# Vertical take-off survey aircraft

**Who it is for**
- A start-up that maps farms and quarries. Waiting customers fly the first ten sets this season, and we expect to change shapes after that.
- The product is an unmanned twin-boom, pusher, fixed-wing survey aircraft that takes off and lands vertically, with a wheeled transport trolley.

**Flight**
- Payload: 2 kg.
- 90 minutes of cruise, no faster than 32 m/s, or the camera misses frames.
- Six minutes of hover per flight.
- Take-off mass: 40 kg at most.
- A structure that holds 3 g.
- Touchdown at 1 m/s on firm, level ground. Parked there on its own legs, the rear propeller must turn freely.

**Handling**
- It rolls on its trolley into a van space 3.1 m long, 1.6 m wide and 1.5 m high. Anything taken off for this travels in the same space.
- Two people make it ready in 15 minutes with hand tools.
- Ground crew can cut the power to every propeller from outside.

**Camera (bought)**
- 1.8 kg, body 140 × 104 × 84 mm, four M4 holes on 110 × 120 mm.
- The lens is 60 mm across and reaches 74 mm below the mounting face.
- 7.4 V, 8 W.

**Surroundings**
- Outdoors, 0 to 40 °C, sun and dust.
- Navigation lights: red left, green right.

**Making and cost**
- 60 sets a year.
- Cost aim: €15,000 a set without camera.
- All tooling together: €30,000.
- The maker is a small workshop for sheet, wood and light metal. It does no fibre lay-up.

**Design reasoning**

## What the flight asks for

I size for 34.5 kg at take-off, or 338 N. The wing has 0.94 m². With an assumed maximum lift coefficient of 1.3 it stalls at √(2 × 338 / (1.225 × 0.94 × 1.3)) = 21 m/s, so a 28 m/s cruise keeps a third in hand.

At an assumed lift-to-drag ratio of 8, drag is 42 N. Cruise then takes 42 × 28 / 0.6 ≈ 2 kW at the shaft. Ninety minutes need 3 kWh, and that decides the energy source.

| Choice | Taken | Alternative | Why it loses |
|---|---|---|---|
| Cruise energy | 60 cc petrol twin, 3.3 l tank | Batteries | 3 kWh at 169 Wh/kg weighs 18 kg, which takes the aircraft past 40 kg |
| Lift | Four fixed electric rotors | Four rotors, the front two tilting | Each tilt joint must carry 150 N, and one jammed in transition leaves the lift unbalanced |
| Rotor size | 762 mm | 559 mm | Current rises by 30/22 to 79 A, which leaves 5.2 minutes of hover |
| Wing transport | Outer panels unplug | One-piece wing | A 3 m span cannot cross a 1.6 m van |
| Skins | Vacuum-formed ABS | Injection moulding | Twenty moulds at even €5,000 each cost €100,000 |

## Fitting rotors around a wing

The booms stand 1,300 mm apart and the rotors 1,380 mm apart fore and aft. The rear discs pass 41 mm behind the wing and the front discs 219 mm ahead of it.

Each boom holds its own two 6-cell packs, controllers and motors. No heavy lift current crosses the wing.

Two fins lean inward to a short flat top. Their two moving surfaces do the work of rudder and elevator. Upright fins would need a tailplane across the full 1,300 mm and a third servo.

## Skins that carry little

ABS is soft, so other pieces take the bending.

- **Wing:** a 33 × 1.5 mm tube runs through the centre section. A 29.9 mm joiner slides 250 mm into each end, and one M5 screw locks it. Beyond the joiner a 20 × 1 mm tube carries on. At 3 g it sees 155 N × 265 mm / 270 mm³ = 152 MPa, against roughly 500 MPa for 7075-T6. The centre tube is loaded most beside the pod: 474 N × 641 mm / 1,118 mm³ = 272 MPa, without the relief of the booms' weight.
- **Booms:** two aluminium strips, 40 × 1.2 mm, lie along roof and keel. Full thrust of a front rotor gives 150 N × 698 mm = 105 N·m at the front wing screw. That is 105,000 / (95.6 × 40) = 27 MPa across the screw hole.
- **Tail:** bent tubes splice the spars. The printed corners and feet are fairings.

## Standing clear of the propeller

The main feet reach 292 mm below the leg seats and the nose feet 219 mm, 982 mm further forward. The aircraft parks about 4° nose down, which lifts the pusher 84 mm clear before the legs sag; I expect about 79 mm under full weight.

The landing sets the length of the legs. I estimate 750 N at each main foot at 1 m/s. Parked, that foot carries 133 N and sags about 5 mm, so the landing bends the leg about 5 × 750 / 133 = 28 mm. With legs 50 mm shorter, the blade tip of an aircraft held level would be only 14 mm above the main feet; the beech would strike the ground and could throw splinters at the crew. Here it is 64 mm above them, which leaves 36 mm under a turning blade. The engine is still cut before touchdown, but its blades may stop at any angle.

At the screw holes the same 750 N makes at most 750 × 217 / 390 = 417 MPa in the 30 × 10 mm 7075 bar, whose limit is roughly 500 MPa. That leaves out the stress peak at the hole edges and repeated landings; both must be worked out before release, and the bar thickened if they govern.

## Drives against their loads

- **Lift rotors:** hover takes 3.3 N·m each at 3,150 rpm. The balance point lies an estimated 31 mm aft with a full tank, so each rear motor needs 3.3 × (1 + 31 / 690) = 3.45 N·m, just inside its continuous rating of 3.5 N·m. A 1% margin on an estimate doesn't prove the hover: I still need the maker's six-minute rating at 40 °C, or a larger motor. At 4,200 rpm the torque is 5.9 N·m against a 6 N·m peak, and the four rotors lift 600 N for a few seconds.
- **Pusher:** an estimated 95 N of thrust at 28 m/s, against 42 N of drag.
- **Ruddervators:** 480 Pa × 0.48 m × (0.075 m)² × 0.25 = 0.32 N·m. The servo and its lever hold about 1.3 N·m continuously. The ailerons need about the same and use the same servo.

## How the pieces are made

| Pieces | Material | Process and what it asks |
|---|---|---|
| 20 skins, shells and lids | ABS, 1 mm on wing and tail, 2 mm on pod and booms | Vacuum-formed, most then routed; open half shells, 1.2° draft on the booms |
| Ribs, frames, formers, floor | Birch plywood | Laser-cut flat; the 25 mm bolt ribs are routed |
| Stringers, leading-edge rods | Spruce | Strips sawn; rods rounded |
| Ailerons, ruddervators | Spruce | Carved on the router |
| Main and outer spars, joiners | 7075-T6 tube | Sawn and drilled; outer spars rolled |
| Legs | 7075-T6 bar | Rolled |
| Boom strips, motor plates, saddles | 6061-T6 | Laser-cut; keel strip rolled |
| Main leg plate | 6061-T6 | Milled channel |
| Inserts, bushes, standoffs | 6061-T6 | Turned |
| Feet, tips, tail corners, servo covers | PETG | Printed |
| Pusher propeller | Beech | Routed from both sides |
| Trolley | S235 tube, mostly 20 mm square | Sawn, welded, painted |

Motors, carbon rotors, engine, servos, controllers, packs and avionics are bought.

## Leads and fuel

Looms run from pod to wing, down into the booms and up the fins. Keyed connectors mate as the outer panels, booms and tail are fitted.

A plywood bulkhead with a screwed door separates the drained fuel bay from packs and boards. The tank vent loops above the tank and ends low on the left main leg.

## Building and servicing

The pod skeleton is slid together along its floor, then the halves close over it. Tank and electronics go in before the wing is bolted on with four M6 screws. Outer panels, booms, tail and engine follow, and the lift rotors and the booms' power links go on last.

Lift packs charge in place through sockets in the booms. Replacing one means undoing a door with 12 screws. Changing the tank means lifting out the power board first.

## Check against the brief

- **Payload 2 kg:** met for lift, 600 N for a few seconds against 338 N. The rear motors have almost no continuous reserve, so holding 338 N through the hover stays open.
- **90 minutes of cruise:** to be tested. 2.4 kg of petrol at an assumed 1.2 kg/h gives two hours.
- **Speed:** 28 m/s by calculation; to be tested.
- **Six minutes of hover:** to be tested. 85% of 8 Ah at 58 A gives 7.0 minutes.
- **Take-off mass:** 34.5 kg estimated; to be weighed.
- **3 g:** the spars hold by calculation; the bonded joints are to be load-tested. At 28 m/s the wing stalls at about 1.7 g, so turns in cruise stay below that.
- **1 m/s touchdown:** to be tested. By calculation a turning pusher stays 36 mm clear; the main leg's strength at its screw holes isn't shown yet.
- **Propeller clear when parked:** met, 84 mm less an estimated 5 mm of sag.
- **Van:** met. 2.76 m long, 1.39 m wide with the rotors turned along the booms, and 1.25 m high. The 1.11 m panels lie beside the trolley.
- **Ready in 15 minutes:** to be tested. Each panel needs one screw.
- **Power cut from outside:** met, by a pull-out link on each boom and a red ignition switch on the pod.
- **Camera:** met. The deck has its four holes on 110 × 120 mm, the 80 mm window and 76 mm port clear the 60 mm lens, and the avionics pack supplies 7.4 V.
- **Heat, sun and dust:** to be tested. Polyurethane paint shields the ABS from sun and petrol.
- **Lights:** met, red on the left wing tip and green on the right.
- **Cost and tooling:** not costed; both totals are due before release. Formed skins, flat-cut frames, stock tube and bought drives serve both, and a formed skin's tool is quick to change.

design.py (build123d, millimetres) builds the pieces and their assembly, and ends with product, the parts list, where each made piece names the folder of its shop programs. Its other words: bodies: what moves as one, the first standing still; joins: how the copies of a body hold; joints: a tree, each at 0 in the pose drawn; loops: pins that close a linkage; cables: drawn only; order: each copy with the way it comes from, and how far; show: about six seconds of the product at work; yearly: how many are made in a year; spec: the ratings, loads, sizes and flows of such a product; drives: what moves each axis; tools: tool points with their payload; balances: it walks, flies, swims or balances. Part 1 of 5:

FILE: design.py
"""Twin-boom hybrid VTOL survey aircraft on its transport trolley.

Aircraft frame: x forward, y left, z up; zero lies in the middle of the four rotors, level with the top of the booms.
Handed pieces are drawn for the left side and mirrored. The trolley is drawn on the floor.
"""

import math
from functools import cache

from build123d import *


# ---------------------------------------------------------------- general
HEIGHT, NOSE_UP = 849, 1.5  # the aircraft on its trolley
BOND = 0.09  # each piece's share of a glue line
GAP = 0.2  # frames to the skins, and tubes to their holes
BED = 2 * BOND  # ribs, blocks and plates on the inside of a skin
CLEARANCE = {3: 3.4, 4: 4.5, 5: 5.5, 6: 6.6}
PITCH = {3: 0.5, 4: 0.7, 5: 0.8, 6: 1, 8: 1.25, 12: 1}
TAPPING, PILOT, BOSS_PILOT = 2.9, 2.2, 2.5  # thread-cutting screws, and their holes in plywood and in plastics
WING_SHEET, THIN_SHEET, BOOM_SHEET, POD_SHEET, LID_SHEET = 1.2, 1.1, 2.5, 3, 2.5
WING_SKIN, BOOM_SKIN, POD_SKIN = 1, 2, 2

# ---------------------------------------------------------------- wing
INCIDENCE = 2.2
# A half section: nose height, crest and start of the straight run as shares of the chord, and the run's slope.
WING_UPPER = (0.08, 0.32, 0.7, 0.21)
WING_LOWER = (0.03, 0.07, 0.3, math.tan(math.radians(INCIDENCE)))  # flat underside
RIB_LOWER = (0.028, 0.085, *WING_LOWER[2:])  # leaves a bead of glue under the nose
EDGE_LAND = 1.5  # half the thickness of a trailing edge
SEAT_Z = 8  # underside of the centre section
ROOT_NOSE, ROOT_CHORD, SPLIT_Y = 90, 358, 675
TIP_NOSE, TIP_CHORD, TIP_Y, TIP_RISE, TIP_CAP = 62, 193, 1500, 23, 16
RIB = 4
CENTRE_RIB_Y = (225, 365, 505, 672)
OUTER_RIB_Y = (678, 776, 922, 1110, 1300, TIP_Y - RIB / 2 - BOND)
RIB_HOLES = (0.44, 0.55, 0.66)  # shares of the chord; the last is the way of the plug
BOLT_RIB, BOLT_RIB_X = 25, (-248, 52)  # the ribs that carry pod and booms
BOLT_RIB_HOLES = ((0.35, 24), *zip(RIB_HOLES, (24, 10, 15)))  # share of the chord and diameter
SPAR_X, SPAR_Z, SPAR_D, SPAR_WALL = 20, 35, 33, 1.5
REAR_SPAR_X, REAR_SPAR_Z, REAR_SPAR_D = -172, 21, 12
JOINER_D, JOINER_BORE, JOINER_REACH, LOCK_Y, JOINER_NUT = 29.9, 25, 250, 465, 14
PIN_D, PIN_IN, PIN_OUT = 9.9, 105, 35  # incidence pin
# The outer spar is bonded into the joiner's bore by two bushes, and bent up to the dihedral just beyond it
OUTER_SPAR_D, OUTER_SPAR_Y, DIHEDRAL, DIHEDRAL_R = 20, (790, 935, 1498), 1, 600  # y of its root, bend and tip
BUSH, BUSH_Y = (JOINER_BORE - GAP, OUTER_SPAR_D + GAP, 25), (792, 899)  # outside, bore and length
STRINGER, STRINGER_BED, STRINGER_AT = 5, 0.195, (0.135, 0.275, 0.385, 0.495, 0.605, 0.7, 0.81)  # side, glue line, and shares of the chord
STRINGER_Y = {"Centre": (95, 637), "Middle": (-69, 69), "Outer": (681, 1495), "Root": (681, 971), "Tip": (1065, 1495), "Fin": (6, 362), "Tail": (-204, 204)}
NOSE_ROD, CENTRE_NOSE_ROD, ROD_BED = 8, 12, 0.13  # both skins are glued onto it along the leading edge
NOSE_ROD_Y = {"Centre": (-674, 674), "Outer": STRINGER_Y["Outer"], "Fin": (2, 483), "Tail": STRINGER_Y["Tail"]}
TOP_SCREW_Y, TOP_SCREW_AT = (975, 1045), (0.23, 0.54)  # four screws in the upper skin, over the aileron's servo
SCREW_PAD = 18
TUBE_WALL = 1
BOOM_Y, POD_BOLT_Y, REAR_BOLT_Y = 650, 82, 38
FRONT_BOLT, BOOM_BOLT, POD_BOLT = (-8, 52), (-205, 21), (-232, 15)  # x, and length of the crush sleeve
BLOCK_W, BLOCK_H, SLEEVE_D, SLEEVE_BORE, SLEEVE_SEAT = 20, 7, 12, 7, 12.1
AILERON_Y, AILERON_HINGE, AILERON_STRIP, AILERON_HORN_Y = (782, 1488), 0.78, 26, 1050
END_GAP, HINGE_GAP, HINGE_BEVEL, STRIP = 2.5, 1, 41, 0.5
LOOM_X, LOOM_HOLE, POD_LOOM_HOLE = -106, 15, 36
# Connectors that mate as a transport joint closes: diameter, length of the socket, length of the plug
WING_PLUG, BOOM_PLUG, TAIL_PLUG = (14, 20, 15), (12, 25, 27), (10, 12, 6)
SOCKET_SEAT = (BOOM_PLUG[0] + GAP, BOOM_PLUG[1] + 1)
LIGHT_X, LIGHT_Z, LIGHT_D, LIGHT_STEM = 22, 45, 22, 10

# ---------------------------------------------------------------- tail
TAIL_FORM = (0.04, 0.09, 0.27, 0.07)
TAIL_Y, TAIL_Z, TAIL_NOSE, TAIL_CHORD, TOP_HALF = 222, 406, -1293, 197, 205
FIN_LEAN, CORNER_LEG, CORNER_R = 44, 56, 20
FIN_SPAN, FIN_TOP, FIN_ROOT = 485, (-1291, 203), (-1203, 296)  # nose and chord
FIN_RIB_Y, TOP_RIB_Y = (RIB / 2 + BOND, 240, FIN_SPAN - RIB / 2), [side * (TOP_HALF - RIB / 2 - BOND) for side in (-1, 0, 1)]
TAIL_SPAR_D, TAIL_SPAR_WALL, TOP_SPAR_X, TOP_SPAR_HALF = 16, 0.9, -1338, 208
FIN_SPAR, FIN_SPAR_L = ((TOP_SPAR_X, -CORNER_LEG, 0), (-1254, 503, 4.5)), 551  # its line, from the knee's corner to its lower end
SPLICE_D, SPLICE_WALL, KNEE_LEG, KNEE_R, STUB_L = 14, 2, 80, 28, 90
TAIL_STRINGER_AT = (0.3, 0.5)
TAIL_WAY, TAIL_WAY_D = 0.41, 10  # cable way
RUDDER_HINGE, RUDDER_STRIP, RUDDER_HORN_Y = 0.7, 34, 446
FOOT_NOSE, FOOT_CHORD, FOOT_FORM, FOOT_LAND, FOOT_SOLE = -1180, 325, (0.004, 0.09, 0.27, 0.012), 20.5, 2.5
FOOT_BOLT_X, FOOT_BOLT_Y, FOOT_WAY_X, FOOT_WAY_D = (-1224, -1390), 7, -1325, 9
FOOT_PLATE, STUB_LAND = (186, 24, 6), 27
COMPASS_Y, COMPASS = -187, (32, 32, 18)

# ---------------------------------------------------------------- servos and rods
SERVO_L, SERVO_W, SERVO_UP, SERVO_DOWN, SERVO_AXIS = 40.4, 20, 10, 26.7, 10.1  # standard servo case
SERVO_EARS, SERVO_EAR, SERVO_HOLES = 54.5, 2.5, (49.5, 10)
SERVO_MID = SERVO_AXIS - SERVO_L / 2
ARM, ARM_Z, LEVER = 22, 14, 3  # the arm's radius and height; thickness of arms and horns
LINK, ROD, SHANK, BALL_D, BALL_W = 90, 70, 20, 6, 5
EARS_Y = -ARM_Z - LEVER - BALL_W / 2
BAY_Y, BAY, COVER, COVER_T, COVER_SCREWS = -23, (60, 50), (80, 72), 2, (52, 61)
BAY_OPENING, HORN_TAB = (62, 52, 3), (-40, -22)

# ---------------------------------------------------------------- booms
BOOM_W, BOOM_DEPTH, BOOM_EDGE, BOOM_DRAFT, BOOM_TAIL, BOOM_NOSE = 55, 102, 8, 1.2, -1515, 915
BOOM_SIDE = ((BOOM_TAIL, 0, 11), (BOOM_TAIL, -26, 11), (-430, -BOOM_DEPTH, 400), (490, -BOOM_DEPTH, 400),
             (780, -67, 400), (BOOM_NOSE, -44, 13), (BOOM_NOSE, -18, 13), (840, 0, 200))  # x, z, radius
BOOM_TAPER_X, BOOM_TAPER_R = 770, 900  # the nose from above
FORMER, FORMER_RIM, BEAD = 4, 7, 0.6
BAY_FORMER_X, NOSE_FORMER_X, MID_FORMER_X, AFT_FORMER_X, TAIL_FORMER_X = (-262, 306), 605, -605, -775, -1200
# Two longerons, bonded across the seams of roof and keel, carry the boom's bending; the shell is their web
LONGERON_W, LONGERON_T, ROOF_LONGERON_X, KEEL_LONGERON_X = 40, 1.2, (-1405, 765), (-1206, 700)
PANEL_Z, PANEL_T, PANEL_RIM = -51, 1.5, 12
COOLER_X, COOLER = (388, -343), (135, 78)
DOOR_X, DOOR = 22, (540, 84)
FRAME_T, CLINCH_HOLE = 2, 4.2
LONGERON_DEPTH = BOOM_SKIN + 0.62  # bedded solid in filled glue on the shell's draft
BACKING_W, BACKING_Z = 41, -LONGERON_DEPTH - LONGERON_T
# Shims and spacers stand on the longeron and pass through the roof, so that no screw clamps the plastic
SHIM, MOTOR_SPACER, SPACER_HOLE = (14, 28, 2.5), (8, 4.3, 5), 8.5
MOTOR_BACKING_T, WING_BACKING_T, TAIL_BACKING_T = 6, 8, 3
SADDLE_W, BOLT_MARGIN = 40, 22
SHELF_Z, STOP = -81, (10, 20, 8)
PACK, PACK_X = (170, 43, 59), (-149, 193)
STRAP_W, STRAP_T, STRAP_X = 25, 1.5, [x + end * 45 for x in PACK_X for end in (-1, 1)]
FUSE, FUSE_X, FUSE_Y = (54, 16, 19), 69, 14
CONTROLLER, CONTROLLER_SCREWS = (76, 42, 18), 60
LIFT_BOARD, LIFT_BOARD_HOLES, BOARD_T, CARRIER_H = (80, 56), (70, 46), 1.6, 9
ARMING_X, ARMING_Z, ARMING, ARMING_SCREWS = 2, -67, (22, 11), 34
CHARGE_X, CHARGE_Z, STUD_L = (-51, 95), -38, 10  # a socket for each pack in the inner wall, under the wing

# ---------------------------------------------------------------- lift drives
ROTOR_X = 690
ROTORS = {"front left rotor": (1, 1, -50), "rear left rotor": (-1, 1, 39), "front right rotor": (1, -1, 59), "rear right rotor": (-1, -1, 38)}  # end, side, angle
MOTOR_PLATE, PLATE_SCREWS, PHASE_X, COUNTERSINK = (138, 50, 4), (124, 26), 27, 9
LEAD_SLEEVE = (14, 12, 18)  # leads the phases from a window of the motor's base through plate, roof and backing
MOTOR_SEAT_Z = MOTOR_SPACER[2] - LONGERON_DEPTH  # the air under the plate keeps the motor's heat off the roof
MOTOR_D, MOTOR_H, MOTOR_PCD, MOTOR_SHAFT, STATOR_Z = 90, 32, 40, 12, 8  # 81-size outrunner: four M4 on 40
BEARING_Z, BEARING = (2, 19), (12, 21, 5)  # 6801
HUB_PCD, HUB_T, PROP_PILOT, CLAMP_D, CLAMP_T = 23, 11, 10, 33, 3
# Blade stations: radius, chord, thickness, angle, how far it is an aerofoil.
ROTOR_BLADE = ((0, 46, 18, 0, 0), (15, 44, 16, 0, 0), (32, 38, 9, 5, 0.3), (60, 52, 7, 17, 0.8), (100, 76, 6.5, 21, 1), (150, 80, 6, 17, 1),
               (220, 70, 5.5, 12, 1), (290, 56, 5, 9, 1), (350, 41, 4.5, 7.5, 1), (381, 26, 2.6, 7, 1))

# ---------------------------------------------------------------- pod
POD_R, POD_Z, NOSE_X, NOSE_L, NOSE_CUT = 128, -33, 800, 420, 1216
# Rear of the pod: x, half width, bottom, top, fullness (the square root of a half is round).
POD_REAR = ((-285, 86, -154, 40, 1.25), (-205, 103, -159, 41, 1.18), (-130, 114, -161, 46, 1.07), (-55, 122, -161, 59, 0.94),
            (20, 126, -161, 79, 0.81), (100, 127.6, -161, 92, 0.73), (180, POD_R, POD_Z - POD_R, POD_Z + POD_R, math.sqrt(0.5)))
FIREWALL_X, ROUND_X = POD_REAR[0][0], POD_REAR[-1][0]
PLATE, FRAME, FRAME_RIM, FACING_T = 9, 6, 18, 1
LEG_FRAME_X, SPAR_FRAME_X, BAY_FRAME_X, NOSE_FRAME_X = -209, 13, (190, 490, 790), 1060
HATCH_X, COVER_X, SEAM_Z, SEAM_RISE, SEAM_GAP = BAY_FRAME_X[0], BAY_FRAME_X[2], -5, 1.6, 0.6
SILL, SILL_ANGLE = (24, 6), 16
LUG, LUG_ANGLE = 16, 32
SEAT_NOSE, SHOULDER_Y, TENON_Y, TENON = 60, 74, 94, 28
LEG_Z, LEG_W, LEG_FLAT, LEG_ARC, LEG_BOLT_Y, LEG_NOTCH, NOTCH_R = -140, 30, 45, 85, 22, 46, 10
# Legs: x, thickness, radius, straight foot.
MAIN_LEG = (-237, 10, 210, 95)  # so that the pusher can turn on level ground, and throughout a landing at 1 m/s
NOSE_LEG = (745, 6, 160, 70)  # stands the aircraft 4 degrees nose down, which lifts the pusher
FLOOR_W, FLOOR_T = 120, 4
FLOOR_Z = LEG_Z + PLATE + FLOOR_T
DECK_Z, CAMERA_X, CAMERA, CAMERA_SCREWS, LENS_D = -66, 945, (140, 104, 84), (110, 120), 60
PORT_L, PORT_Z = 76, -146
TANK_X, TANK, TANK_STRAP_X = 45, (256, 136, 104), (-30, 120)
KEEL, KEEL_X = (16, 4), (-125, 715)  # backs the seam of the halves
NOSE_LEG_FRAME_X, BAY_WEB = KEEL_X[1] + FRAME / 2, 24  # the nose leg plate spans from this frame to the front bay frame, and the floor on it is its tenon
CHANNEL_X, CHANNEL_H, CHANNEL_FLANGE, CHANNEL_ROOT = (FIREWALL_X + PLATE, LEG_FRAME_X - FRAME / 2), 32, 3, 2  # the main leg plate
RELIEF, RELIEF_H, RELIEF_R = 20, 17, 3.5  # its notches for the lower engine mounts
# The bulkhead shuts the fuel bay off from packs and boards; its door and cable ways are bedded in fuel-proof sealant
DOORWAY, TANK_DOOR, TANK_DOOR_SCREWS = (140, 118), (170, 132), (158, 84)
LOOM_WAY_Z, LOOM_WAY, SWITCH_WAY_Y, SWITCH_WAY = 24, (48, 18), 95, 14
DRAIN_X, DRAIN_Y, DRAIN_D, VENT_Y, HOSE_D = (-120, 0, 178), 14, 6, 40, 6
SMALL_BOX, IGNITION_L, SMALL_PACK_L, AVIONICS_PACK_L = (44, 26), 60, 104, 160
SMALL_PACK_X, AVIONICS_PACK_X, TONGUE = 1092, 838, (70, 110)  # the small pack lies on a tongue of the deck
IGNITION_SCREWS, IGNITION_EAR = 70, 1.5  # the ignition box stands outside, between the engine mounts
POWER_X, POWER_BOARD, POWER_HOLES, SPACER = 400, (130, 100), (118, 88), 8
TRAY_X, TRAY, DAMPERS, DAMPER = 610, (190, 150, 2), (170, 90), 15
# On the tray: x, y, length, width, height
AVIONICS = {"Flight controller": (-30, 0, 80, 44, 22), "Radio": (-30, 53, 60, 36, 16), "Satellite receiver": (-30, -53, 60, 36, 14), "Airspeed sensor": (62, 0, 24, 20, 12)}
SWITCH_X, SWITCH_Z, SWITCH_D, SWITCH_HOLE = -98, -62, 12, 12.3
MARKER_CORD = ((SWITCH_X + 9, SWITCH_Z - 2), (-62, -72), (-42, -97), (-30, -112), (-18, -127), (-14, -138), (-10, -148))  # x and z on the pod's right side
ANTENNA_X = 582
AERIAL_X, AERIAL_ANGLE, AERIAL_L = 465, -45, 160  # the radio's two aerials stand square to each other under the belly
PITOT_D, STATIC_X, STATIC_ANGLE, STATIC_D, STATIC_L = 6, 660, -10, 3, 14  # a static port on each side

# ---------------------------------------------------------------- engine
THRUST_Z, ENGINE_BOLTS = -98, 70  # four M6 on a 70 square
ISOLATOR, ISOLATOR_D, STANDOFF, STANDOFF_D, TOMMY_HOLE, ENGINE_LUG = 20, 25, 55, 16, 4, 6
ENGINE_X = FIREWALL_X - FACING_T - ISOLATOR - STANDOFF
CRANK_L, CYLINDER_X, HEAD_Y = 129, (-70, -58), 108  # left and right cylinder
SILENCER_Y, SILENCER_Z, PORT_H = 84, 65, 30
CARB_X, CARB_Z, THROTTLE_Y = -34, 73, -30
FIREWALL_WAYS = {"ignition": (-58, THRUST_Z), "servo": (12, -25)}
GROMMET = (7, 10, 14)  # bore, hole in the facing, flange
FILTER_AT, VALVE_AT, FITTING_L, FITTING_THREAD, BARB = (34, -15), (62, -95), 22, 15, 8  # fuel fittings in the firewall
BRACKET_SCREWS = ((-16, -10), (-16, -40))
PUSHER_ANGLE, PUSHER_HUB, PUSHER_PCD, WASHER_D, WASHER_T = 24, 24, 29, 42, 3  # 10 pilot, four M5 on 29
PUSHER_BLADE = ((0, 56, 38, 0, 0), (18, 52, 34, 0, 0), (40, 40, 18, 14, 0.4), (70, 43, 11, 29, 0.9), (110, 48, 8, 26, 1),
                (160, 46, 6, 19, 1), (210, 37, 4.5, 15, 1), (250, 24, 3.2, 12.5, 1), (270, 10, 2.4, 12, 1))
SPINNER_D, SPINNER_L, SPINNER_SKIRT, SPINNER_BORE, SPINNER_SEAT, BACKPLATE_T = 76, 105, 12, 72, 99, 4

# ---------------------------------------------------------------- trolley
TUBE, TUBE_R, TROLLEY_WALL, TROLLEY_W, VENT_D = 20, 2, 1.5, 578, 3
END_X, PAIR, RAIL_Y = (-147, 920), 76, 146
INNER_X = (END_X[0] + PAIR, END_X[1] - PAIR)
CASTOR_H, CASTOR_Y, CASTOR_HOLES, CASTOR_TRAIL, WHEEL_D, CASTOR_PLATE = 128, 240, (60, 80), 38, 100, (88, 100, 10)  # 100 mm castor, plate 100 x 85
CASTOR_TURN = (-35, 50, 225, 88)
BAR_Z = CASTOR_H + CASTOR_PLATE[2] + TUBE / 2
POST_Z = BAR_Z + TUBE / 2
CORNER_Y = TROLLEY_W / 2 - 13
REAR_POST, FRONT_POST, RACK_POST, SHORT_POST, SOCKET_POST, SOCKET = 655, 703, 257, 157, 85, 30
RACK_POSTS = (*((x, s * CORNER_Y) for x in END_X for s in (1, -1)), (INNER_X[0], 46), (END_X[1], -50), (INNER_X[1], 170))
SHORT_POSTS = ((INNER_X[0], -205), (INNER_X[1], 100))
STUB_POST, STUB_POSTS = 80, ((INNER_X[0], -85),)
SOCKET_Y, CORD_D, CORD_BEND = 60, 6, 5
CRADLE_Z, PAD_W, PAD_H, SLEEVE_T, SLEEVE_L = (652, 688), 256, 45, 6, 150

UP, DOWN, FORE, AFT, OUT, IN = (0, 0, 1), (0, 0, -1), (1, 0, 0), (-1, 0, 0), (0, 1, 0), (0, -1, 0)
SIDES = (1, -1)
STANDING = (Align.CENTER, Align.CENTER, Align.MIN)
HANGING = (Align.CENTER, Align.CENTER, Align.MAX)


# ================================================================ helpers
def at(point, toward=UP):
    """A place whose z points that way."""
    toward = Vector(toward).normalized()
    across = Vector(OUT) if abs(toward.X) > 0.9 else Vector(FORE)
    return Location(Plane(point, across - toward * across.dot(toward), toward))


def spot(place, *point):
    return (place * Pos(*point)).position


def heading(place, way):
    return spot(place, *way) - place.position


def flipped(vector, side=-1):
    x, y, z = vector
    return Vector(x, side * y, z)


def other(place):
    """The same place on the right side."""
    plane = Plane(place)
    return Location(Plane(flipped(plane.origin), flipped(plane.x_dir), flipped(plane.z_dir)))


def corners(length, width):
    return [(i * length / 2, j * width / 2) for i in (-1, 1) for j in (-1, 1)]


def on_circle(diameter):
    return corners(diameter / math.sqrt(2), diameter / math.sqrt(2))


def right_hand(piece):
    with BuildPart() as twin:
        mirror(piece, about=Plane.XZ)
    return twin.part


def cut_through(solid, plane):
    """The section of a solid, in the plane's own coordinates."""
    return plane.to_local_coords(solid.intersect(Face.make_rect(6000, 6000, plane)).faces()[0])


def round_tube(diameter, bore, length):
    with BuildPart() as tube:
        with BuildSketch():
            Circle(diameter / 2)
            Circle(bore / 2, mode=Mode.SUBTRACT)
        extrude(amount=length)
    return tube.part


def elbow(legs, angle):
    """A line that comes along y to the origin, and there turns toward z."""
    return [Vector(IN) * legs[0], Vector(0, 0, 0), Vector(OUT).rotate(Axis.X, angle) * legs[1]]


def bent_tube(diameter, bore, line, radius):
    with BuildPart() as tube:
        with BuildLine() as path:
            FilletPolyline(*line, radius=radius)
        with BuildSketch(Plane(line[0], FORE, line[1] - line[0])):
            Circle(diameter / 2)
            if bore:
                Circle(bore / 2, mode=Mode.SUBTRACT)
        sweep(path=path.wire())
    return tube.part


def along(ends):
    return at(ends[0], Vector(ends[1]) - Vector(ends[0]))


def crossing(ends, y):
    """x and z where a spar passes a station."""
    a, b = map(Vector, ends)
    point = a + (b - a) * ((y - a.Y) / (b.Y - a.Y))
    return point.X, point.Z


def rounded(points, radius):
    """Points and headings of a line through the points, with its corners rounded."""
    through = [(points[0], points[1] - points[0])]
    for a, b, c in zip(points, points[1:], points[2:]):
        into, away = (b - a).normalized(), (c - b).normalized()
        back = radius * math.tan(math.radians(into.get_angle(away)) / 2)
        through += [(b - into * back, into), (b + away * back, away)] if back > 1 else [(b, into + away)]
    return through + [(points[-1], points[-1] - points[-2])]


class Surface:
    """A straight-tapered lifting surface along y. Each end is (y, x of the nose, chord, z of the trailing edge)."""

    def __init__(self, first, last, upper, lower, incidence=0, land=EDGE_LAND):
        self.first, self.last, self.form, self.land = first, last, {1: upper, -1: lower}, land
        self.aft, self.up = Vector(-1, 0).rotate(Axis.Z, incidence), Vector(0, 1).rotate(Axis.Z, incidence)
        self.sweep = (last[1] - first[1]) / (last[0] - first[0])

    def station(self, y):
        share = (y - self.first[0]) / (self.last[0] - self.first[0])
        return [a + (b - a) * share for a, b in zip(self.first[1:], self.last[1:])]

    def chord(self, y):
        return self.station(y)[1]

    def flat(self, y, back, high):
        """(x, z) of a point so far behind the nose and above the chord."""
        nose, chord, z = self.station(y)
        return Vector(nose, z - chord * self.aft.Y) + self.aft * back + self.up * high

    def point(self, y, share, high=0):
        x, z, _ = self.flat(y, share * self.chord(y), high)
        return Vector(x, y, z)

    def run(self, y, side, back, inset=0):
        """Height of the straight run over the chord."""
        slope = self.form[side][3]
        return side * (self.land + slope * (self.chord(y) - back) - inset * math.hypot(1, slope))

    def poles(self, y, side, inset=0, rim=0):
        nose, crest, straight, slope = self.form[side]
        chord = self.chord(y)
        return [(inset, side * rim), (inset, side * (nose * chord + self.land - (1.25 - 2 * slope) * inset)),
                *((back, self.run(y, side, back, inset)) for back in (crest * chord, straight * chord, chord - inset))]

    def height(self, y, side, share, inset=0):
        poles, back = self.poles(y, side, inset), share * self.chord(y)
        if back >= poles[3][0]:
            return self.run(y, side, back, inset)
        curve = [[sum(math.comb(3, k) * (t / 200) ** k * (1 - t / 200) ** (3 - k) * poles[k][i] for k in range(4)) for i in (0, 1)] for t in range(201)]
        (x0, z0), (x1, z1) = next(pair for pair in zip(curve, curve[1:]) if pair[1][0] >= back)
        return z0 + (z1 - z0) * (back - x0) / (x1 - x0)

    def depth(self, y, share):
        return self.height(y, 1, share) - self.height(y, -1, share)

    def middle(self, y, share):
        return self.point(y, share, (self.height(y, 1, share) + self.height(y, -1, share)) / 2)

    def on_skin(self, y, side, share, inset=0):
        return self.point(y, share, self.height(y, side, share, inset))

    def tangent(self, y, side, share, inset=0):
        """So deep under a skin: y along the skin's straight line, z outward."""
        ahead, origin, behind = (self.on_skin(y, side, share + step, inset) for step in (-0.01, 0, 0.01))
        line = self.on_skin(y + 100, side, share, inset) - origin
        normal = (ahead - behind).cross(line) * side
        return Location(Plane(origin, line.cross(normal), normal))

    def stringer_seat(self, y, side, share):
        """A stringer lies on its edges at the tip, where the skin is most curved."""
        inset, tip = WING_SKIN + STRINGER_BED, self.last[0]
        seat = self.tangent(y, side, share, inset)
        edges = (self.on_skin(tip, side, share + way * STRINGER / 2 / self.chord(tip), inset) for way in SIDES)
        return seat * Pos(0, 0, min(Plane(seat).to_local_coords(edge).Z for edge in edges))

    def in_nose(self, y, diameter):
        """The middle of a rod that lies in the leading edge."""
        return self.point(y, (WING_SKIN + ROD_BED + diameter / 2 * math.hypot(1, self.sweep)) / self.chord(y))

    def flank(self, y, side, inset=0, rim=0):
        points = [self.flat(y, *pole) for pole in self.poles(y, side, inset, rim)]
        return [Edge.make_bezier(*points[:4]), Edge.make_line(*points[3:])]

    def half(self, y, side, inset=0):
        """A half section: the outside ends at the glue line, the inside runs past it."""
        edges = self.flank(y, side, inset, 0 if inset else BOND)
        low = side * (-1 if inset else BOND)
        rest = [edges[1] @ 1, self.flat(y, self.chord(y) - inset, low), *([self.flat(y, inset, low)] if inset else []), edges[0] @ 0]
        return [Plane.XZ.offset(-y) * edge for edge in edges + [Edge.make_line(a, b) for a, b in zip(rest, rest[1:])]]

    def section(self, y, inset=0):
        upper, lower = self.flank(y, 1, inset), self.flank(y, -1, inset)
        return Face(Wire([*upper, Edge.make_line(upper[1] @ 1, lower[1] @ 1), *lower[::-1]]))

    def body(self, side, inset=0, past=-BOND):
        """A ruled loft from end to end, whose straight runs are true planes."""
        ends = [self.half(y, side, inset) for y in (self.first[0] - past, self.last[0] + past)]
        nose, *runs = zip(*ends)
        flats = [Face(Wire.make_polygon([a @ 0, a @ 1, b @ 1, b @ 0])) for a, b in runs]
        return Solid(Shell([Face.make_surface_from_curves(*nose), *flats, *(Face(Wire(end)) for end in ends)]))

    def hinge(self, y, share):
        """On the hinge line in the upper face: x forward, y along it, z outward."""
        origin = self.on_skin(y, 1, share)
        line = (self.on_skin(y + 100, 1, share) - origin).normalized()
        normal = (origin - self.on_skin(y, 1, 1)).cross(line)
        return Location(Plane(origin, line.cross(normal), normal))

    def underside(self, y, share):
        """Under the hinge line in the lower face: x forward, y along it, z inward."""
        hinge, edge = Plane(self.hinge(y, share)), self.on_skin(y, -1, 1)
        normal = (self.on_skin(y, -1, share) - edge).cross(self.on_skin(y + 100, -1, 1) - edge).normalized()
        return Location(Plane(hinge.origin - normal * (hinge.origin - edge).dot(normal), hinge.y_dir.cross(normal), normal))


class Control:
    """A surface on a strip hinge, with the places of its horn and servo."""

    def __init__(self, surface, ends, share, horn_y):
        self.surface, self.ends, self.share = surface, ends, share
        self.hinge, self.under = surface.hinge(horn_y, share), surface.underside(horn_y, share)
        self.servo = self.under * Pos(LINK, 0, 0)
        self.ball = spot(self.hinge.inverse() * self.under, 0, 0, SERVO_W / 2 - ARM)

    def cut_x(self, y):
        """Where the fixed skins end."""
        return self.surface.on_skin(y, 1, self.share).X + HINGE_GAP

    def flat(self, side):
        return Plane(self.hinge if side > 0 else self.under)

    def on_flat(self, side, y, back=0):
        """On a skin's straight run, so far behind where the fixed skins end."""
        return self.flat(side).intersect(Axis((self.cut_x(y) - back, y, 0), UP))

    def spar_plane(self):
        a, b = (Vector(self.cut_x(y), y, 0) for y in self.ends)
        return Plane(a, b - a, (b - a).cross(Vector(UP)))


EDGE_Z = SEAT_Z + EDGE_LAND
CENTRE = Surface((-SPLIT_Y, ROOT_NOSE, ROOT_CHORD, EDGE_Z), (SPLIT_Y, ROOT_NOSE, ROOT_CHORD, EDGE_Z), WING_UPPER, WING_LOWER, INCIDENCE)
OUTER = Surface(CENTRE.last, (TIP_Y, TIP_NOSE, TIP_CHORD, EDGE_Z + TIP_RISE), WING_UPPER, WING_LOWER, INCIDENCE)
FIN = Surface((0, *FIN_TOP, 0), (FIN_SPAN, *FIN_ROOT, 0), TAIL_FORM, TAIL_FORM)
TOP = Surface((-TOP_HALF, TAIL_NOSE, TAIL_CHORD, 0), (TOP_HALF, TAIL_NOSE, TAIL_CHORD, 0), TAIL_FORM, TAIL_FORM)
FOOT = Surface((0, FOOT_NOSE, FOOT_CHORD, 0), (1, FOOT_NOSE, FOOT_CHORD, 0), FOOT_FORM, FOOT_FORM, land=FOOT_LAND)
AILERON = Control(OUTER, AILERON_Y, AILERON_HINGE, AILERON_HORN_Y)
RUDDER = Control(FIN, (END_GAP, FIN_SPAN - END_GAP), RUDDER_HINGE, RUDDER_HORN_Y)

AIRCRAFT = Pos(0, 0, HEIGHT) * Rot(0, -NOSE_UP, 0)
AT_BOOM, AT_TOP = Pos(0, BOOM_Y, 0), Pos(0, 0, TAIL_Z)
AT_FIN = Pos(0, TAIL_Y, TAIL_Z) * Rot(-FIN_LEAN, 0, 0) * Pos(0, CORNER_LEG, 0)
AT_OUTER_SPAR = Pos(SPAR_X, OUTER_SPAR_Y[1], SPAR_Z)
OUTER_SPAR = elbow((OUTER_SPAR_Y[1] - OUTER_SPAR_Y[0], OUTER_SPAR_Y[2] - OUTER_SPAR_Y[1]), DIHEDRAL)
TOP_SCREWS = [OUTER.tangent(y, 1, share) for y in TOP_SCREW_Y for share in TOP_SCREW_AT]
FIN_AXIS = Axis(spot(AT_FIN, *FIN_SPAR[0]), heading(AT_FIN * along(FIN_SPAR), UP))  # down the fin's spar
KNEE, KNEE_NORMAL = elbow((KNEE_LEG, KNEE_LEG), FIN_AXIS.direction.get_angle(Vector(OUT))), Vector(OUT).cross(FIN_AXIS.direction)
AT_KNEE = Location(Plane(FIN_AXIS.position, KNEE_NORMAL, KNEE_NORMAL.cross(Vector(OUT))))
AT_STUB = Location(Plane(Plane.XY.offset(FOOT_PLATE[2]).intersect(FIN_AXIS), Vector(UP).cross(FIN_AXIS.direction), -FIN_AXIS.direction))
STUB_MITRE = FIN_AXIS.direction.get_angle(Vector(DOWN))
AT_ENGINE = Pos(ENGINE_X, 0, THRUST_Z)
AT_THROTTLE = AT_ENGINE * at((CARB_X + LINK, THROTTLE_Y, CARB_Z + SERVO_W / 2), DOWN)
AT_PUSHER = AT_ENGINE * at((-CRANK_L, 0, 0), AFT) * Rot(0, 0, PUSHER_ANGLE + 270)
AT_SERVO = at((0, EARS_Y, SERVO_W / 2), OUT)  # on its cover
EAR_HOLES = [(SERVO_MID + x, y) for x, y in corners(*SERVO_HOLES)]
COVER_HOLES = [(SERVO_MID + x, BAY_Y + y) for x, y in corners(*COVER_SCREWS)]


# ================================================================ wing and tail
def skin(surface, side, control=None, holes=(), lip=True):
    """A formed half shell, less its control surface, servo bay and holes (x, y, diameter)."""
    with BuildPart() as shell:
        add(surface.body(side))
        add(surface.body(side, WING_SKIN, past=2), mode=Mode.SUBTRACT)
        if not lip:
            with Locations((surface.point(0, 1).X, 0, SEAT_Z + WING_SKIN)):
                Box(10, 3 * SPLIT_Y, 5, align=STANDING, mode=Mode.SUBTRACT)
        if control:
            a, b = control.ends[0] - END_GAP, control.ends[1] + END_GAP
            with BuildSketch(control.flat(side)):
                Polygon(*(tuple(control.flat(side).to_local_coords(control.on_flat(side, y, back)))[:2] for y, back in ((a, 0), (b, 0), (b, 150), (a, 150))), align=None)
            extrude(amount=100, both=True, mode=Mode.SUBTRACT)
        if control and side < 0:
            with BuildSketch(Plane(control.servo).offset(-3)):
                with Locations((SERVO_MID, BAY_Y)):
                    RectangleRounded(*BAY_OPENING)
            extrude(amount=6, mode=Mode.SUBTRACT)
            with Locations(*(control.servo * Pos(*hole) for hole in COVER_HOLES)):
                Hole(CLEARANCE[3] / 2, 3)
        for x, y, diameter in holes:
            with Locations((x, y, 0)):
                Hole(diameter / 2, 100)
    return shell.part


def rib(surface, y, spars, shares, control=None, stringers=(), rod=0):
    """A rib at y, with holes for spars (x, z, diameter) and for lightness and cables, notches for stringers and a seat for the nose rod."""
    small = min(y - RIB / 2, y + RIB / 2, key=surface.chord)
    end = max(control.cut_x(y - RIB / 2), control.cut_x(y + RIB / 2)) + RIB + 0.02 if control else surface.point(y, 1).X + 20
    with BuildPart() as piece:
        with BuildSketch(Plane.XZ):
            add(surface.section(small, WING_SKIN + BED))
            with Locations((end, 0)):
                Rectangle(200, 200, align=(Align.MAX, Align.CENTER), mode=Mode.SUBTRACT)
            for x, z, diameter in spars:
                with Locations((x, z)):
                    Circle(diameter / 2 + GAP, mode=Mode.SUBTRACT)
            for share in shares:
                centre, room = surface.middle(y, share), round(surface.depth(y, share)) - 12
                with Locations((centre.X, centre.Z)):
                    Circle((min(room, WING_PLUG[0] + GAP) if share == RIB_HOLES[-1] else room) / 2, mode=Mode.SUBTRACT)
            for seat in (Plane(surface.stringer_seat(y, side, share)) for side in SIDES for share in stringers):
                with Locations((seat.origin.X, seat.origin.Z)):
                    width = STRINGER / abs(seat.y_dir.Y) + RIB * abs(seat.y_dir.X) + GAP
                    Rectangle(2 * STRINGER + GAP, width, rotation=math.degrees(math.atan2(seat.z_dir.Z, seat.z_dir.X)), mode=Mode.SUBTRACT)
            if rod:
                x, _, z = surface.in_nose(small, rod)
                with Locations((x, z)):
                    Circle(rod / 2 + GAP, mode=Mode.SUBTRACT)
                with Locations((x - rod / 4, z)):
                    Rectangle(2 * rod, 4 * rod, align=(Align.MIN, Align.CENTER), mode=Mode.SUBTRACT)
        extrude(amount=RIB / 2, both=True)
    return piece.part


@cache
def stringer(kind):
    with BuildPart() as strip:
        Box(STRINGER, STRINGER_Y[kind][1] - STRINGER_Y[kind][0], STRINGER, align=HANGING)
    return strip.part


@cache
def nose_rod(kind, diameter=NOSE_ROD):
    with BuildPart() as rod:
        Cylinder(diameter / 2, NOSE_ROD_Y[kind][1] - NOSE_ROD_Y[kind][0])
    return rod.part


def make_centre_stringer():
    return stringer("Centre")


def make_middle_stringer():
    return stringer("Middle")


def make_outer_stringer():
    return stringer("Outer")


def make_root_stringer():
    return stringer("Root")


def make_tip_stringer():
    return stringer("Tip")


def make_fin_stringer():
    return stringer("Fin")


def make_tail_stringer():
    return stringer("Tail")


def make_centre_nose_rod():
    return nose_rod("Centre", CENTRE_NOSE_ROD)


def make_outer_nose_rod():
    return nose_rod("Outer")


def make_fin_nose_rod():
    return nose_rod("Fin")


def make_tail_nose_rod():
    return nose_rod("Tail")


WING_BOLTS = [(bolt[0], side * y) for side in (1, -1) for bolt, y in ((FRONT_BOLT, POD_BOLT_Y), (FRONT_BOLT, BOOM_Y), (BOOM_BOLT, BOOM_Y), (POD_BOLT, REAR_BOLT_Y))]
SLEEVE_HOLES = [(x, y, SLEEVE_D + 0.5) for x, y in WING_BOLTS]
UPPER_HOLES = SLEEVE_HOLES + [(SPAR_X, side * LOCK_Y, 11) for side in (1, -1)]
LOWER_HOLES = SLEEVE_HOLES + [(LOOM_X, 0, POD_LOOM_HOLE), (LOOM_X, BOOM_Y, LOOM_HOLE), (LOOM_X, -BOOM_Y, LOOM_HOLE)]
COMPASS_HOLES = [(TOP.point(0, TAIL_WAY).X, COMPASS_Y, TAIL_WAY_D + 2)]


def make_centre_upper_skin():
    return skin(CENTRE, 1, holes=UPPER_HOLES)


def make_centre_lower_skin():
    return skin(CENTRE, -1, holes=LOWER_HOLES, lip=False)


INSIDE_CENTRE = Surface(CENTRE.first, CENTRE.last, WING_UPPER, RIB_LOWER, INCIDENCE)
CENTRE_SPARS = [(SPAR_X, SPAR_Z, SPAR_D), (REAR_SPAR_X, REAR_SPAR_Z, REAR_SPAR_D)]


@cache
def make_centre_rib():
    return rib(INSIDE_CENTRE, 0, CENTRE_SPARS, RIB_HOLES, None, STRINGER_AT, CENTRE_NOSE_ROD)


@cache
def make_pod_rib():
    """Takes the bolt's pull and the wing's twist to both spars."""
    with BuildPart() as piece:
        with BuildSketch(Plane.XZ):
            add(INSIDE_CENTRE.section(0, WING_SKIN + BED))
            with Locations((sum(BOLT_RIB_X) / 2, 0)):
                Rectangle(BOLT_RIB_X[1] - BOLT_RIB_X[0], 200, mode=Mode.INTERSECT)
            for x, z, diameter in CENTRE_SPARS:
                with Locations((x, z)):
                    Circle(diameter / 2 + GAP, mode=Mode.SUBTRACT)
            with Locations((SPAR_X, SPAR_Z)):
                Rectangle(SPAR_D / 2, SPAR_D, align=(Align.CENTER, Align.MIN), mode=Mode.SUBTRACT)  # a lip over the spar would split
            for share, diameter in BOLT_RIB_HOLES:
                x, _, z = CENTRE.middle(0, share)
                with Locations((x, z)):
                    Circle(diameter / 2, mode=Mode.SUBTRACT)
        extrude(amount=BOLT_RIB / 2, both=True)
        with Locations((FRONT_BOLT[0], 0, SEAT_Z)):
            Hole(SLEEVE_SEAT / 2)
    return piece.part


@cache
def make_boom_rib():
    with BuildPart() as piece:
        add(make_pod_rib())
        with Locations((BOOM_BOLT[0], 0, SEAT_Z)):
            Hole(SLEEVE_SEAT / 2)
        with Locations((LOOM_X, 0, SEAT_Z)):
            Hole(SOCKET_SEAT[0] / 2, SOCKET_SEAT[1])
        with Locations((LOOM_X, 0, SEAT_Z + SOCKET_SEAT[1])):
            Cone(SOCKET_SEAT[0] / 2, 0, 0.3 * SOCKET_SEAT[0], align=STANDING, mode=Mode.SUBTRACT)  # the drill's point
    return piece.part


def make_main_spar():
    with BuildPart() as spar:
        with BuildSketch(Plane.XZ):
            Circle(SPAR_D / 2)
            Circle(SPAR_D / 2 - SPAR_WALL, mode=Mode.SUBTRACT)
        extrude(amount=SPLIT_Y - 0.5, both=True)
        with Locations((0, LOCK_Y, SPAR_D / 2), (0, -LOCK_Y, SPAR_D / 2)):
            Hole(CLEARANCE[5] / 2, 6)
    return spar.part


def make_rear_spar():
    return round_tube(REAR_SPAR_D, REAR_SPAR_D - 2 * TUBE_WALL, 2 * SPLIT_Y - 1)


def make_pod_bolt_block():
    with BuildPart() as block:
        Box(BLOCK_W, 2 * POD_BOLT_Y - BOLT_RIB - GAP, BLOCK_H, align=STANDING)
        with Locations((0, REAR_BOLT_Y), (0, -REAR_BOLT_Y)):
            Hole(SLEEVE_SEAT / 2)
    return block.part


@cache
def make_front_crush_sleeve():
    return round_tube(SLEEVE_D, SLEEVE_BORE, FRONT_BOLT[1])


@cache
def make_boom_crush_sleeve():
    return round_tube(SLEEVE_D, SLEEVE_BORE, BOOM_BOLT[1])


@cache
def make_pod_crush_sleeve():
    return round_tube(SLEEVE_D, SLEEVE_BORE, POD_BOLT[1])


@cache
def make_joiner():
    with BuildPart() as joiner:
        with BuildSketch(Plane.XZ):
            Circle(JOINER_D / 2)
        extrude(amount=JOINER_REACH, both=True)
        chamfer(joiner.edges().filter_by(GeomType.CIRCLE), 0.4)
        with Locations(Plane.XZ):
            Hole(JOINER_BORE / 2)
        with Locations((0, LOCK_Y - SPLIT_Y, JOINER_D / 2)):
            Hole(CLEARANCE[5] / 2, 6)
    return joiner.part


NUT_D, NUT_THREAD = JOINER_BORE - GAP, 12


@cache
def make_joiner_nut():
    with BuildPart() as nut:
        with BuildSketch(Plane.XZ):
            Circle(NUT_D / 2)
        extrude(amount=JOINER_NUT / 2, both=True)
        chamfer(nut.edges().sort_by(Axis.Y)[-1], 0.4)
        Hole((5 - PITCH[5]) / 2)
        with Locations((0, 0, NUT_D / 2)):
            Hole(5 / 2, NUT_THREAD)
    return nut.part


@cache
def make_incidence_pin():
    with BuildPart() as pin:
        Cylinder(PIN_D / 2, PIN_IN + PIN_OUT, align=STANDING)
        chamfer(pin.edges().filter_by(GeomType.CIRCLE), 0.4)
    return pin.part


@cache
def make_left_upper_skin():
    with BuildPart() as shell:
        add(skin(OUTER, 1, AILERON))
        with Locations(*TOP_SCREWS):
            Hole(CLEARANCE[3] / 2, 3)
    return shell.part


@cache
def make_left_lower_skin():
    return skin(OUTER, -1, AILERON)


def make_right_upper_skin():
    return right_hand(make_left_upper_skin())


def make_right_lower_skin():
    return right_hand(make_left_lower_skin())


@cache
def outer_rib(index):
    y = OUTER_RIB_Y[index]
    x, z = crossing([AT_OUTER_SPAR.position + point for point in OUTER_SPAR[1:]], y)
    spars = [(SPAR_X, SPAR_Z, JOINER_D) if y < SPLIT_Y + JOINER_REACH else (x, z, OUTER_SPAR_D)] + [(REAR_SPAR_X, REAR_SPAR_Z, PIN_D)] * (y < SPLIT_Y + PIN_IN)
    notches = (STRINGER_AT[:-1], NOSE_ROD) if OUTER_RIB_Y[0] < y < OUTER_RIB_Y[-1] else ()
    return rib(OUTER, y, spars, RIB_HOLES[1:2] if index else RIB_HOLES[1:], AILERON if AILERON_Y[0] < y < AILERON_Y[1] else None, *notches)


def make_root_rib():
    return outer_rib(0)


def make_pin_rib():
    return outer_rib(1)


def make_joiner_rib():
    return outer_rib(2)


def make_servo_rib():
    return outer_rib(3)


def make_outer_rib():
    return outer_rib(4)


def make_tip_rib():
    return outer_rib(5)


@cache
def make_outer_spar():
    return bent_tube(OUTER_SPAR_D, OUTER_SPAR_D - 2 * TUBE_WALL, OUTER_SPAR, DIHEDRAL_R)


@cache
def make_spar_bush():
    with BuildPart() as bush:
        Cylinder(BUSH[0] / 2, BUSH[2], align=HANGING)
        chamfer(bush.edges().sort_by(Axis.Z)[-1], 0.4)
        Hole(BUSH[1] / 2)
    return bush.part


@cache
def make_screw_pad():
    with BuildPart() as pad:
        Box(SCREW_PAD, SCREW_PAD, FRAME, align=HANGING)
        Hole(PILOT / 2)
    return pad.part


def hinge_spar(control):
    """The web that closes the skins ahead of a control surface."""
    plane = control.spar_plane()
    tops, feet = ([control.on_flat(side, y) - Vector(0, 0, side * (WING_SKIN + glue)) for y in control.ends] for side, glue in ((1, 0.15), (-1, BED)))
    with BuildPart() as web:
        with BuildSketch(Plane.XZ):
            Polygon(*(tuple(plane.to_local_coords(p))[:2] for p in feet + tops[::-1]), align=None)
        extrude(amount=RIB / 2, both=True)
    return web.part


@cache
def make_aileron_spar():
    return hinge_spar(AILERON)


@cache
def make_rudder_spar():
    return hinge_spar(RUDDER)


def control_outline(control):
    """The upper face of a control surface, seen from its hinge."""
    (a, b), face = control.ends, Plane(control.hinge)
    return [tuple(face.to_local_coords(control.surface.on_skin(y, 1, share)))[:2] for y, share in ((a, control.share), (b, control.share), (b, 1), (a, 1))]


def control_surface(control):
    with BuildPart() as flap:
        with BuildSketch():
            Polygon(*control_outline(control), align=None)
        extrude(amount=-40)
        split(bisect_by=Plane(control.hinge.inverse() * control.under))
        split(bisect_by=Plane.YZ.offset(-HINGE_GAP), keep=Keep.BOTTOM)
        split(bisect_by=Plane((-HINGE_GAP, 0, -1), z_dir=Vector(AFT).rotate(Axis.Y, HINGE_BEVEL)))
        with BuildSketch():
            with Locations((sum(HORN_TAB) / 2, control.ball.Y - (BALL_W + LEVER) / 2)):
                SlotCenterToCenter(HORN_TAB[1] - HORN_TAB[0], LEVER + GAP)
        extrude(amount=-40, mode=Mode.SUBTRACT)
    return flap.part


@cache
def make_left_aileron():
    return control_surface(AILERON)


def make_right_aileron():
    return right_hand(make_left_aileron())


@cache
def make_left_ruddervator():
    return control_surface(RUDDER)


def make_right_ruddervator():
    return right_hand(make_left_ruddervator())


def hinge_strip(control, width):
    with BuildPart() as strip:
        Box(width, control.ends[1] - control.ends[0], STRIP, align=STANDING)
    return strip.part


@cache
def make_aileron_hinge_strip():
    return hinge_strip(AILERON, AILERON_STRIP)


@cache
def make_tail_hinge_strip():
    return hinge_strip(RUDDER, RUDDER_STRIP)


def horn(control):
    x, _, z = control.ball
    back, front = HORN_TAB
    with BuildPart() as piece:
        with BuildSketch(Plane.XZ):
            Polygon((back, -0.3), (back, z / 2), (x - 2, z - 4), (x, z + 4), (front, z + 10), (front, -0.3), align=None)
            with Locations((x, z)):
                Circle(5)
                Circle(3 / 2, mode=Mode.SUBTRACT)
        extrude(amount=LEVER / 2, both=True)
    return piece.part


@cache
def make_aileron_horn():
    return horn(AILERON)


@cache
def make_tail_horn():
    return horn(RUDDER)


@cache
def make_servo_frame():
    with BuildPart() as frame:
        with BuildSketch():
            RectangleRounded(*COVER, 4)
            RectangleRounded(*BAY, 1, mode=Mode.SUBTRACT)
            with Locations(*corners(*COVER_SCREWS)):
                Circle(PILOT / 2, mode=Mode.SUBTRACT)
        extrude(amount=FRAME)
    return frame.part


@cache
def make_left_servo_cover():
    with BuildPart() as cover:
        with BuildSketch():
            with Locations((SERVO_MID, BAY_Y)):
                RectangleRounded(*COVER, 8)
            with Locations((0, -(BALL_W + LEVER) / 2)):
                SlotOverall(32, LEVER + 2, mode=Mode.SUBTRACT)
            with Locations(*COVER_HOLES):
                Circle(CLEARANCE[3] / 2, mode=Mode.SUBTRACT)
        extrude(amount=-COVER_T)
        with Locations(*((SERVO_MID + end * SERVO_HOLES[0] / 2, EARS_Y - 5, 0) for end in (1, -1))):
            Box(8.4, 10, SERVO_W - 1, align=STANDING)
        with Locations(*(AT_SERVO * Pos(*hole) for hole in EAR_HOLES)):
            Hole(BOSS_PILOT / 2, 10)
    return cover.part


@cache
def make_right_servo_cover():
    return right_hand(make_left_servo_cover())


@cache
def make_left_wing_tip():
    pivot = (LIGHT_X, LIGHT_Z, 0)
    with BuildPart() as tip:
        for out, size in ((0, 1), (0.5, 0.96), (0.85, 0.85), (1, 0.7)):
            with BuildSketch(Plane.XZ.offset(-out * TIP_CAP)):
                add(OUTER.section(TIP_Y).scale(size, about=pivot))
        loft()
        with Locations(at((LIGHT_X, 0, LIGHT_Z), OUT)):
            Hole((LIGHT_STEM + 0.4) / 2)
            with Locations((-36, 0, 0)):  # way for the light's lead
                Box(72, 8, 8, align=STANDING, mode=Mode.SUBTRACT)
    return tip.part


def make_right_wing_tip():
    return right_hand(make_left_wing_tip())


@cache
def make_left_fin_outer_skin():
    return skin(FIN, 1, RUDDER)


@cache
def make_left_fin_inner_skin():
    return skin(FIN, -1, RUDDER)


def make_right_fin_outer_skin():
    return right_hand(make_left_fin_outer_skin())


def make_right_fin_inner_skin():
    return right_hand(make_left_fin_inner_skin())


@cache
def fin_rib(y, *notches):
    return rib(FIN, y, [(*crossing(FIN_SPAR, y), TAIL_SPAR_D + 0.5)], [TAIL_WAY], RUDDER, *notches)


def make_fin_top_rib():
    return fin_rib(FIN_RIB_Y[0])

def make_fin_middle_rib():
    return fin_rib(FIN_RIB_Y[1], TAIL_STRINGER_AT, NOSE_ROD)


def make_fin_root_rib():
    return fin_rib(FIN_RIB_Y[2])


@cache
def make_fin_spar():
    return round_tube(TAIL_SPAR_D, TAIL_SPAR_D - 2 * TAIL_SPAR_WALL, FIN_SPAR_L)


def make_tail_upper_skin():
    return skin(TOP, 1, holes=COMPASS_HOLES)


def make_tail_lower_skin():
    return skin(TOP, -1)


@cache
def make_tail_rib():
    return rib(TOP, 0, [(TOP_SPAR_X, 0, TAIL_SPAR_D)], [TAIL_WAY], None, TAIL_STRINGER_AT, NOSE_ROD)


def make_tail_spar():
    return round_tube(TAIL_SPAR_D, TAIL_SPAR_D - 2 * TAIL_SPAR_WALL, 2 * TOP_SPAR_HALF)


@cache
def make_tail_knee():
    return bent_tube(SPLICE_D, SPLICE_D - 2 * SPLICE_WALL, KNEE, KNEE_R)


@cache
def corner_fairing(side):
    """One of the two halves that are glued over a knee."""
    fin = AT_TOP.inverse() * AT_FIN
    bend_y, way_x = TAIL_Y - CORNER_R * math.tan(math.radians(FIN_LEAN / 2)), TOP.point(0, TAIL_WAY).X
    pivot, start = Axis((0, bend_y, -CORNER_R), AFT), Face(Wire(TOP.half(bend_y, side)))
    with BuildPart() as corner:
        extrude(start, bend_y - TOP_HALF, dir=IN)
        revolve(start, pivot, FIN_LEAN)
        loft([start.rotate(pivot, FIN_LEAN), fin * Face(Wire(FIN.half(-BOND, side)))], ruled=True)
        add(AT_TOP.inverse() * AT_KNEE * bent_tube(TAIL_SPAR_D + 2 * GAP, 0, KNEE, KNEE_R), mode=Mode.SUBTRACT)
        with Locations(at((way_x, TAIL_Y + 2, 0), IN), fin * at((way_x, -CORNER_LEG - 2, 0), OUT)):
            Cylinder(TAIL_WAY_D / 2, 70, align=STANDING, mode=Mode.SUBTRACT)
    return corner.part


def make_left_upper_corner():
    return corner_fairing(1)


def make_left_lower_corner():
    return corner_fairing(-1)


def make_right_upper_corner():
    return right_hand(make_left_upper_corner())


def make_right_lower_corner():
    return right_hand(make_left_lower_corner())


FOOT_BOLTS = [(x, side * FOOT_BOLT_Y) for x in FOOT_BOLT_X for side in SIDES]
STUB_AT = (AT_STUB.position.X, AT_STUB.position.Y - BOOM_Y)


def foot_outline(spare=0):
    with BuildSketch() as outline:
        with Locations((sum(FOOT_BOLT_X) / 2, 0)):
            RectangleRounded(FOOT_PLATE[0] + 2 * spare, FOOT_PLATE[1] + 2 * spare, 5)
        with Locations(STUB_AT):
            Circle(STUB_LAND / 2 + spare)
    return outline.sketch


@cache
def make_foot_plate():
    with BuildPart() as plate:
        with BuildSketch():
            add(foot_outline())
            with Locations(((FOOT_BOLT_X[1] + FOOT_WAY_X) / 2, 0)):
                SlotOverall(42, FOOT_PLATE[1] / 2, mode=Mode.SUBTRACT)
        extrude(amount=FOOT_PLATE[2])
        with Locations(*FOOT_BOLTS):
            Hole(4 / 2)
        with Locations((FOOT_WAY_X, 0)):
            Hole((TAIL_PLUG[0] + GAP) / 2)
    return plate.part


@cache
def make_foot_stub():
    with BuildPart() as stub:
        with Locations((0, 0, -SPLICE_D)):
            add(round_tube(SPLICE_D, SPLICE_D - 2 * SPLICE_WALL, STUB_L + SPLICE_D))
        split(bisect_by=Plane.XY.rotated((STUB_MITRE, 0, 0)))
    return stub.part


@cache
def make_left_fin_foot():
    """Blends the fin into the boom's shoulder; the foot plate slides into its sole along the spar."""
    fin, pocket = AT_BOOM.inverse() * AT_FIN, Pos(0, 0, FOOT_PLATE[2] + BED) * foot_outline(2 * GAP).face()
    with BuildPart() as foot:
        loft([fin * (Plane.XZ.offset(-FIN_SPAN - BOND) * FIN.section(FIN_SPAN)), Pos(0, 0, FOOT_SOLE) * FOOT.section(0)], ruled=True)
        extrude(FOOT.section(0), FOOT_SOLE, dir=UP)
        for toward in (DOWN, FIN_AXIS.direction):
            extrude(pocket, 2 * FOOT_PLATE[2], dir=toward, mode=Mode.SUBTRACT)
        with Locations(STUB_AT):
            Hole(STUB_LAND / 2, FOOT_PLATE[2] + 3)  # room for the weld
        with Locations(AT_BOOM.inverse() * AT_STUB * Pos(0, 0, -FOOT_PLATE[2])):
            Cylinder(TAIL_SPAR_D / 2 + GAP, STUB_L, align=STANDING, mode=Mode.SUBTRACT)
        with Locations(fin * at((FOOT_WAY_X, FIN_SPAN - 1, 6), OUT)):
            Cylinder(FOOT_WAY_D / 2, 40, align=STANDING, mode=Mode.SUBTRACT)
        with Locations((FOOT_WAY_X, -5, TAIL_PLUG[2] - 2)):
            Box(13, 12, 7, align=STANDING, mode=Mode.SUBTRACT)  # room for the leads to turn
    return foot.part


def make_right_fin_foot():
    return right_hand(make_left_fin_foot())


# ================================================================ booms
@cache
def boom_body(inset=0):
    """The outer half of the left boom, or the room inside it."""
    half = BOOM_W / 2 - inset
    with BuildSketch() as side:
        Polygon(*(corner[:2] for corner in BOOM_SIDE), align=None)
        for x, z, radius in BOOM_SIDE:
            fillet(side.vertices().sort_by_distance((x, z, 0))[0], radius)
        if inset:
            offset(amount=-inset)
    with BuildPart() as body:
        extrude(Plane.XZ * side.face(), BOOM_W, dir=OUT)
        draft(body.faces().filter_by(Axis.Y, reverse=True), Plane(origin=(0, 0, 0), z_dir=OUT), BOOM_DRAFT)
        with BuildSketch():
            with BuildLine():
                taper = JernArc((BOOM_TAPER_X, half), FORE, BOOM_TAPER_R - inset, -11)
                Polyline(taper @ 1, ((taper @ 1).X, -1), (BOOM_TAIL - 1, -1), (BOOM_TAIL - 1, half), taper @ 0)
            make_face()
        extrude(amount=2 * BOOM_DEPTH, both=True, mode=Mode.INTERSECT)
        fillet([e for e in body.edges() if e.bounding_box().min.Y > 1 and (abs((e % 0.5).Z) < 0.99 or abs(e.center().X - BOOM_TAPER_X) > 1)], BOOM_EDGE - inset)
    return body.solid()


@cache
def boom_shell():
    """A half with what both halves share: notches along the seam and the holes of the motor plates."""
    with BuildPart() as shell:
        add(boom_body())
        add(boom_body(BOOM_SKIN), mode=Mode.SUBTRACT)
        Box(-3 * BOOM_TAIL, 2 * BOND, 3 * BOOM_DEPTH, mode=Mode.SUBTRACT)
        for x, z, length, width in BOOM_NOTCHES:
            with Locations((x, 0, z)):
                Box(length, width, 12, mode=Mode.SUBTRACT)
        with Locations(*PLATE_HOLES):
            Hole(SPACER_HOLE / 2, 6)
    return shell.part


def boom_bottom(x):
    (x0, z0, _), (x1, z1, _) = BOOM_SIDE[1:3]
    return z0 + (z1 - z0) * (x - x0) / (x1 - x0)


SHIM_X, ROOF_WAY_X = (FRONT_BOLT[0], BOOM_BOLT[0], *FOOT_BOLT_X), (LOOM_X, FOOT_WAY_X, ROTOR_X - PHASE_X, PHASE_X - ROTOR_X)
BOOM_NOTCHES = sorted([*((x, 0, SHIM[0] + 1, SHIM[1] + 1) for x in SHIM_X), *((x, boom_bottom(x), 12, 2 * FOOT_BOLT_Y + 10) for x in FOOT_BOLT_X),
                       *((x, 0, LOOM_HOLE, LOOM_HOLE) for x in ROOF_WAY_X)])  # for shims, the foot screws' key and cables
CHARGE_SOCKETS = [at((x, BOOM_W / 2, CHARGE_Z), OUT) for x in CHARGE_X]  # on the right boom
PLATE_HOLES = [(end * ROTOR_X + x, y, 0) for end in (1, -1) for x, y in corners(*PLATE_SCREWS) if y > 0]


def panel_window(size):
    return size[0] - 2 * PANEL_RIM, size[1] - 2 * PANEL_RIM + 2, 4


def panel_holes(size):
    count = 3 if size == COOLER else 6
    return [((size[0] - PANEL_RIM) * (k / (count - 1) - 0.5), row * (size[1] - PANEL_RIM) / 2) for k in range(count) for row in (1, -1)]


def at_panel(x):
    """On the outer face of the left boom, z outward."""
    return at((x, BOOM_W / 2, PANEL_Z), OUT)


PANELS = ((COOLER_X[0], COOLER), (COOLER_X[1], COOLER), (DOOR_X, DOOR))


@cache
def make_left_boom_outer_half():
    with BuildPart() as half:
        add(boom_shell())
        for x, size in PANELS:
            with BuildSketch(Plane(at_panel(x))):
                RectangleRounded(*panel_window(size))
                with Locations(*panel_holes(size)):
                    Circle(CLEARANCE[3] / 2)
            extrude(amount=-2 * BOOM_SKIN, mode=Mode.SUBTRACT)
    return half.part


def make_right_boom_outer_half():
    return right_hand(make_left_boom_outer_half())


def make_left_boom_inner_half():
    return right_hand(make_right_boom_inner_half())


@cache
def make_right_boom_inner_half():
    with BuildPart() as half:
        add(boom_shell())
        with Locations(*CHARGE_SOCKETS):
            Hole(SWITCH_HOLE / 2, 2 * BOOM_SKIN)
    return half.part
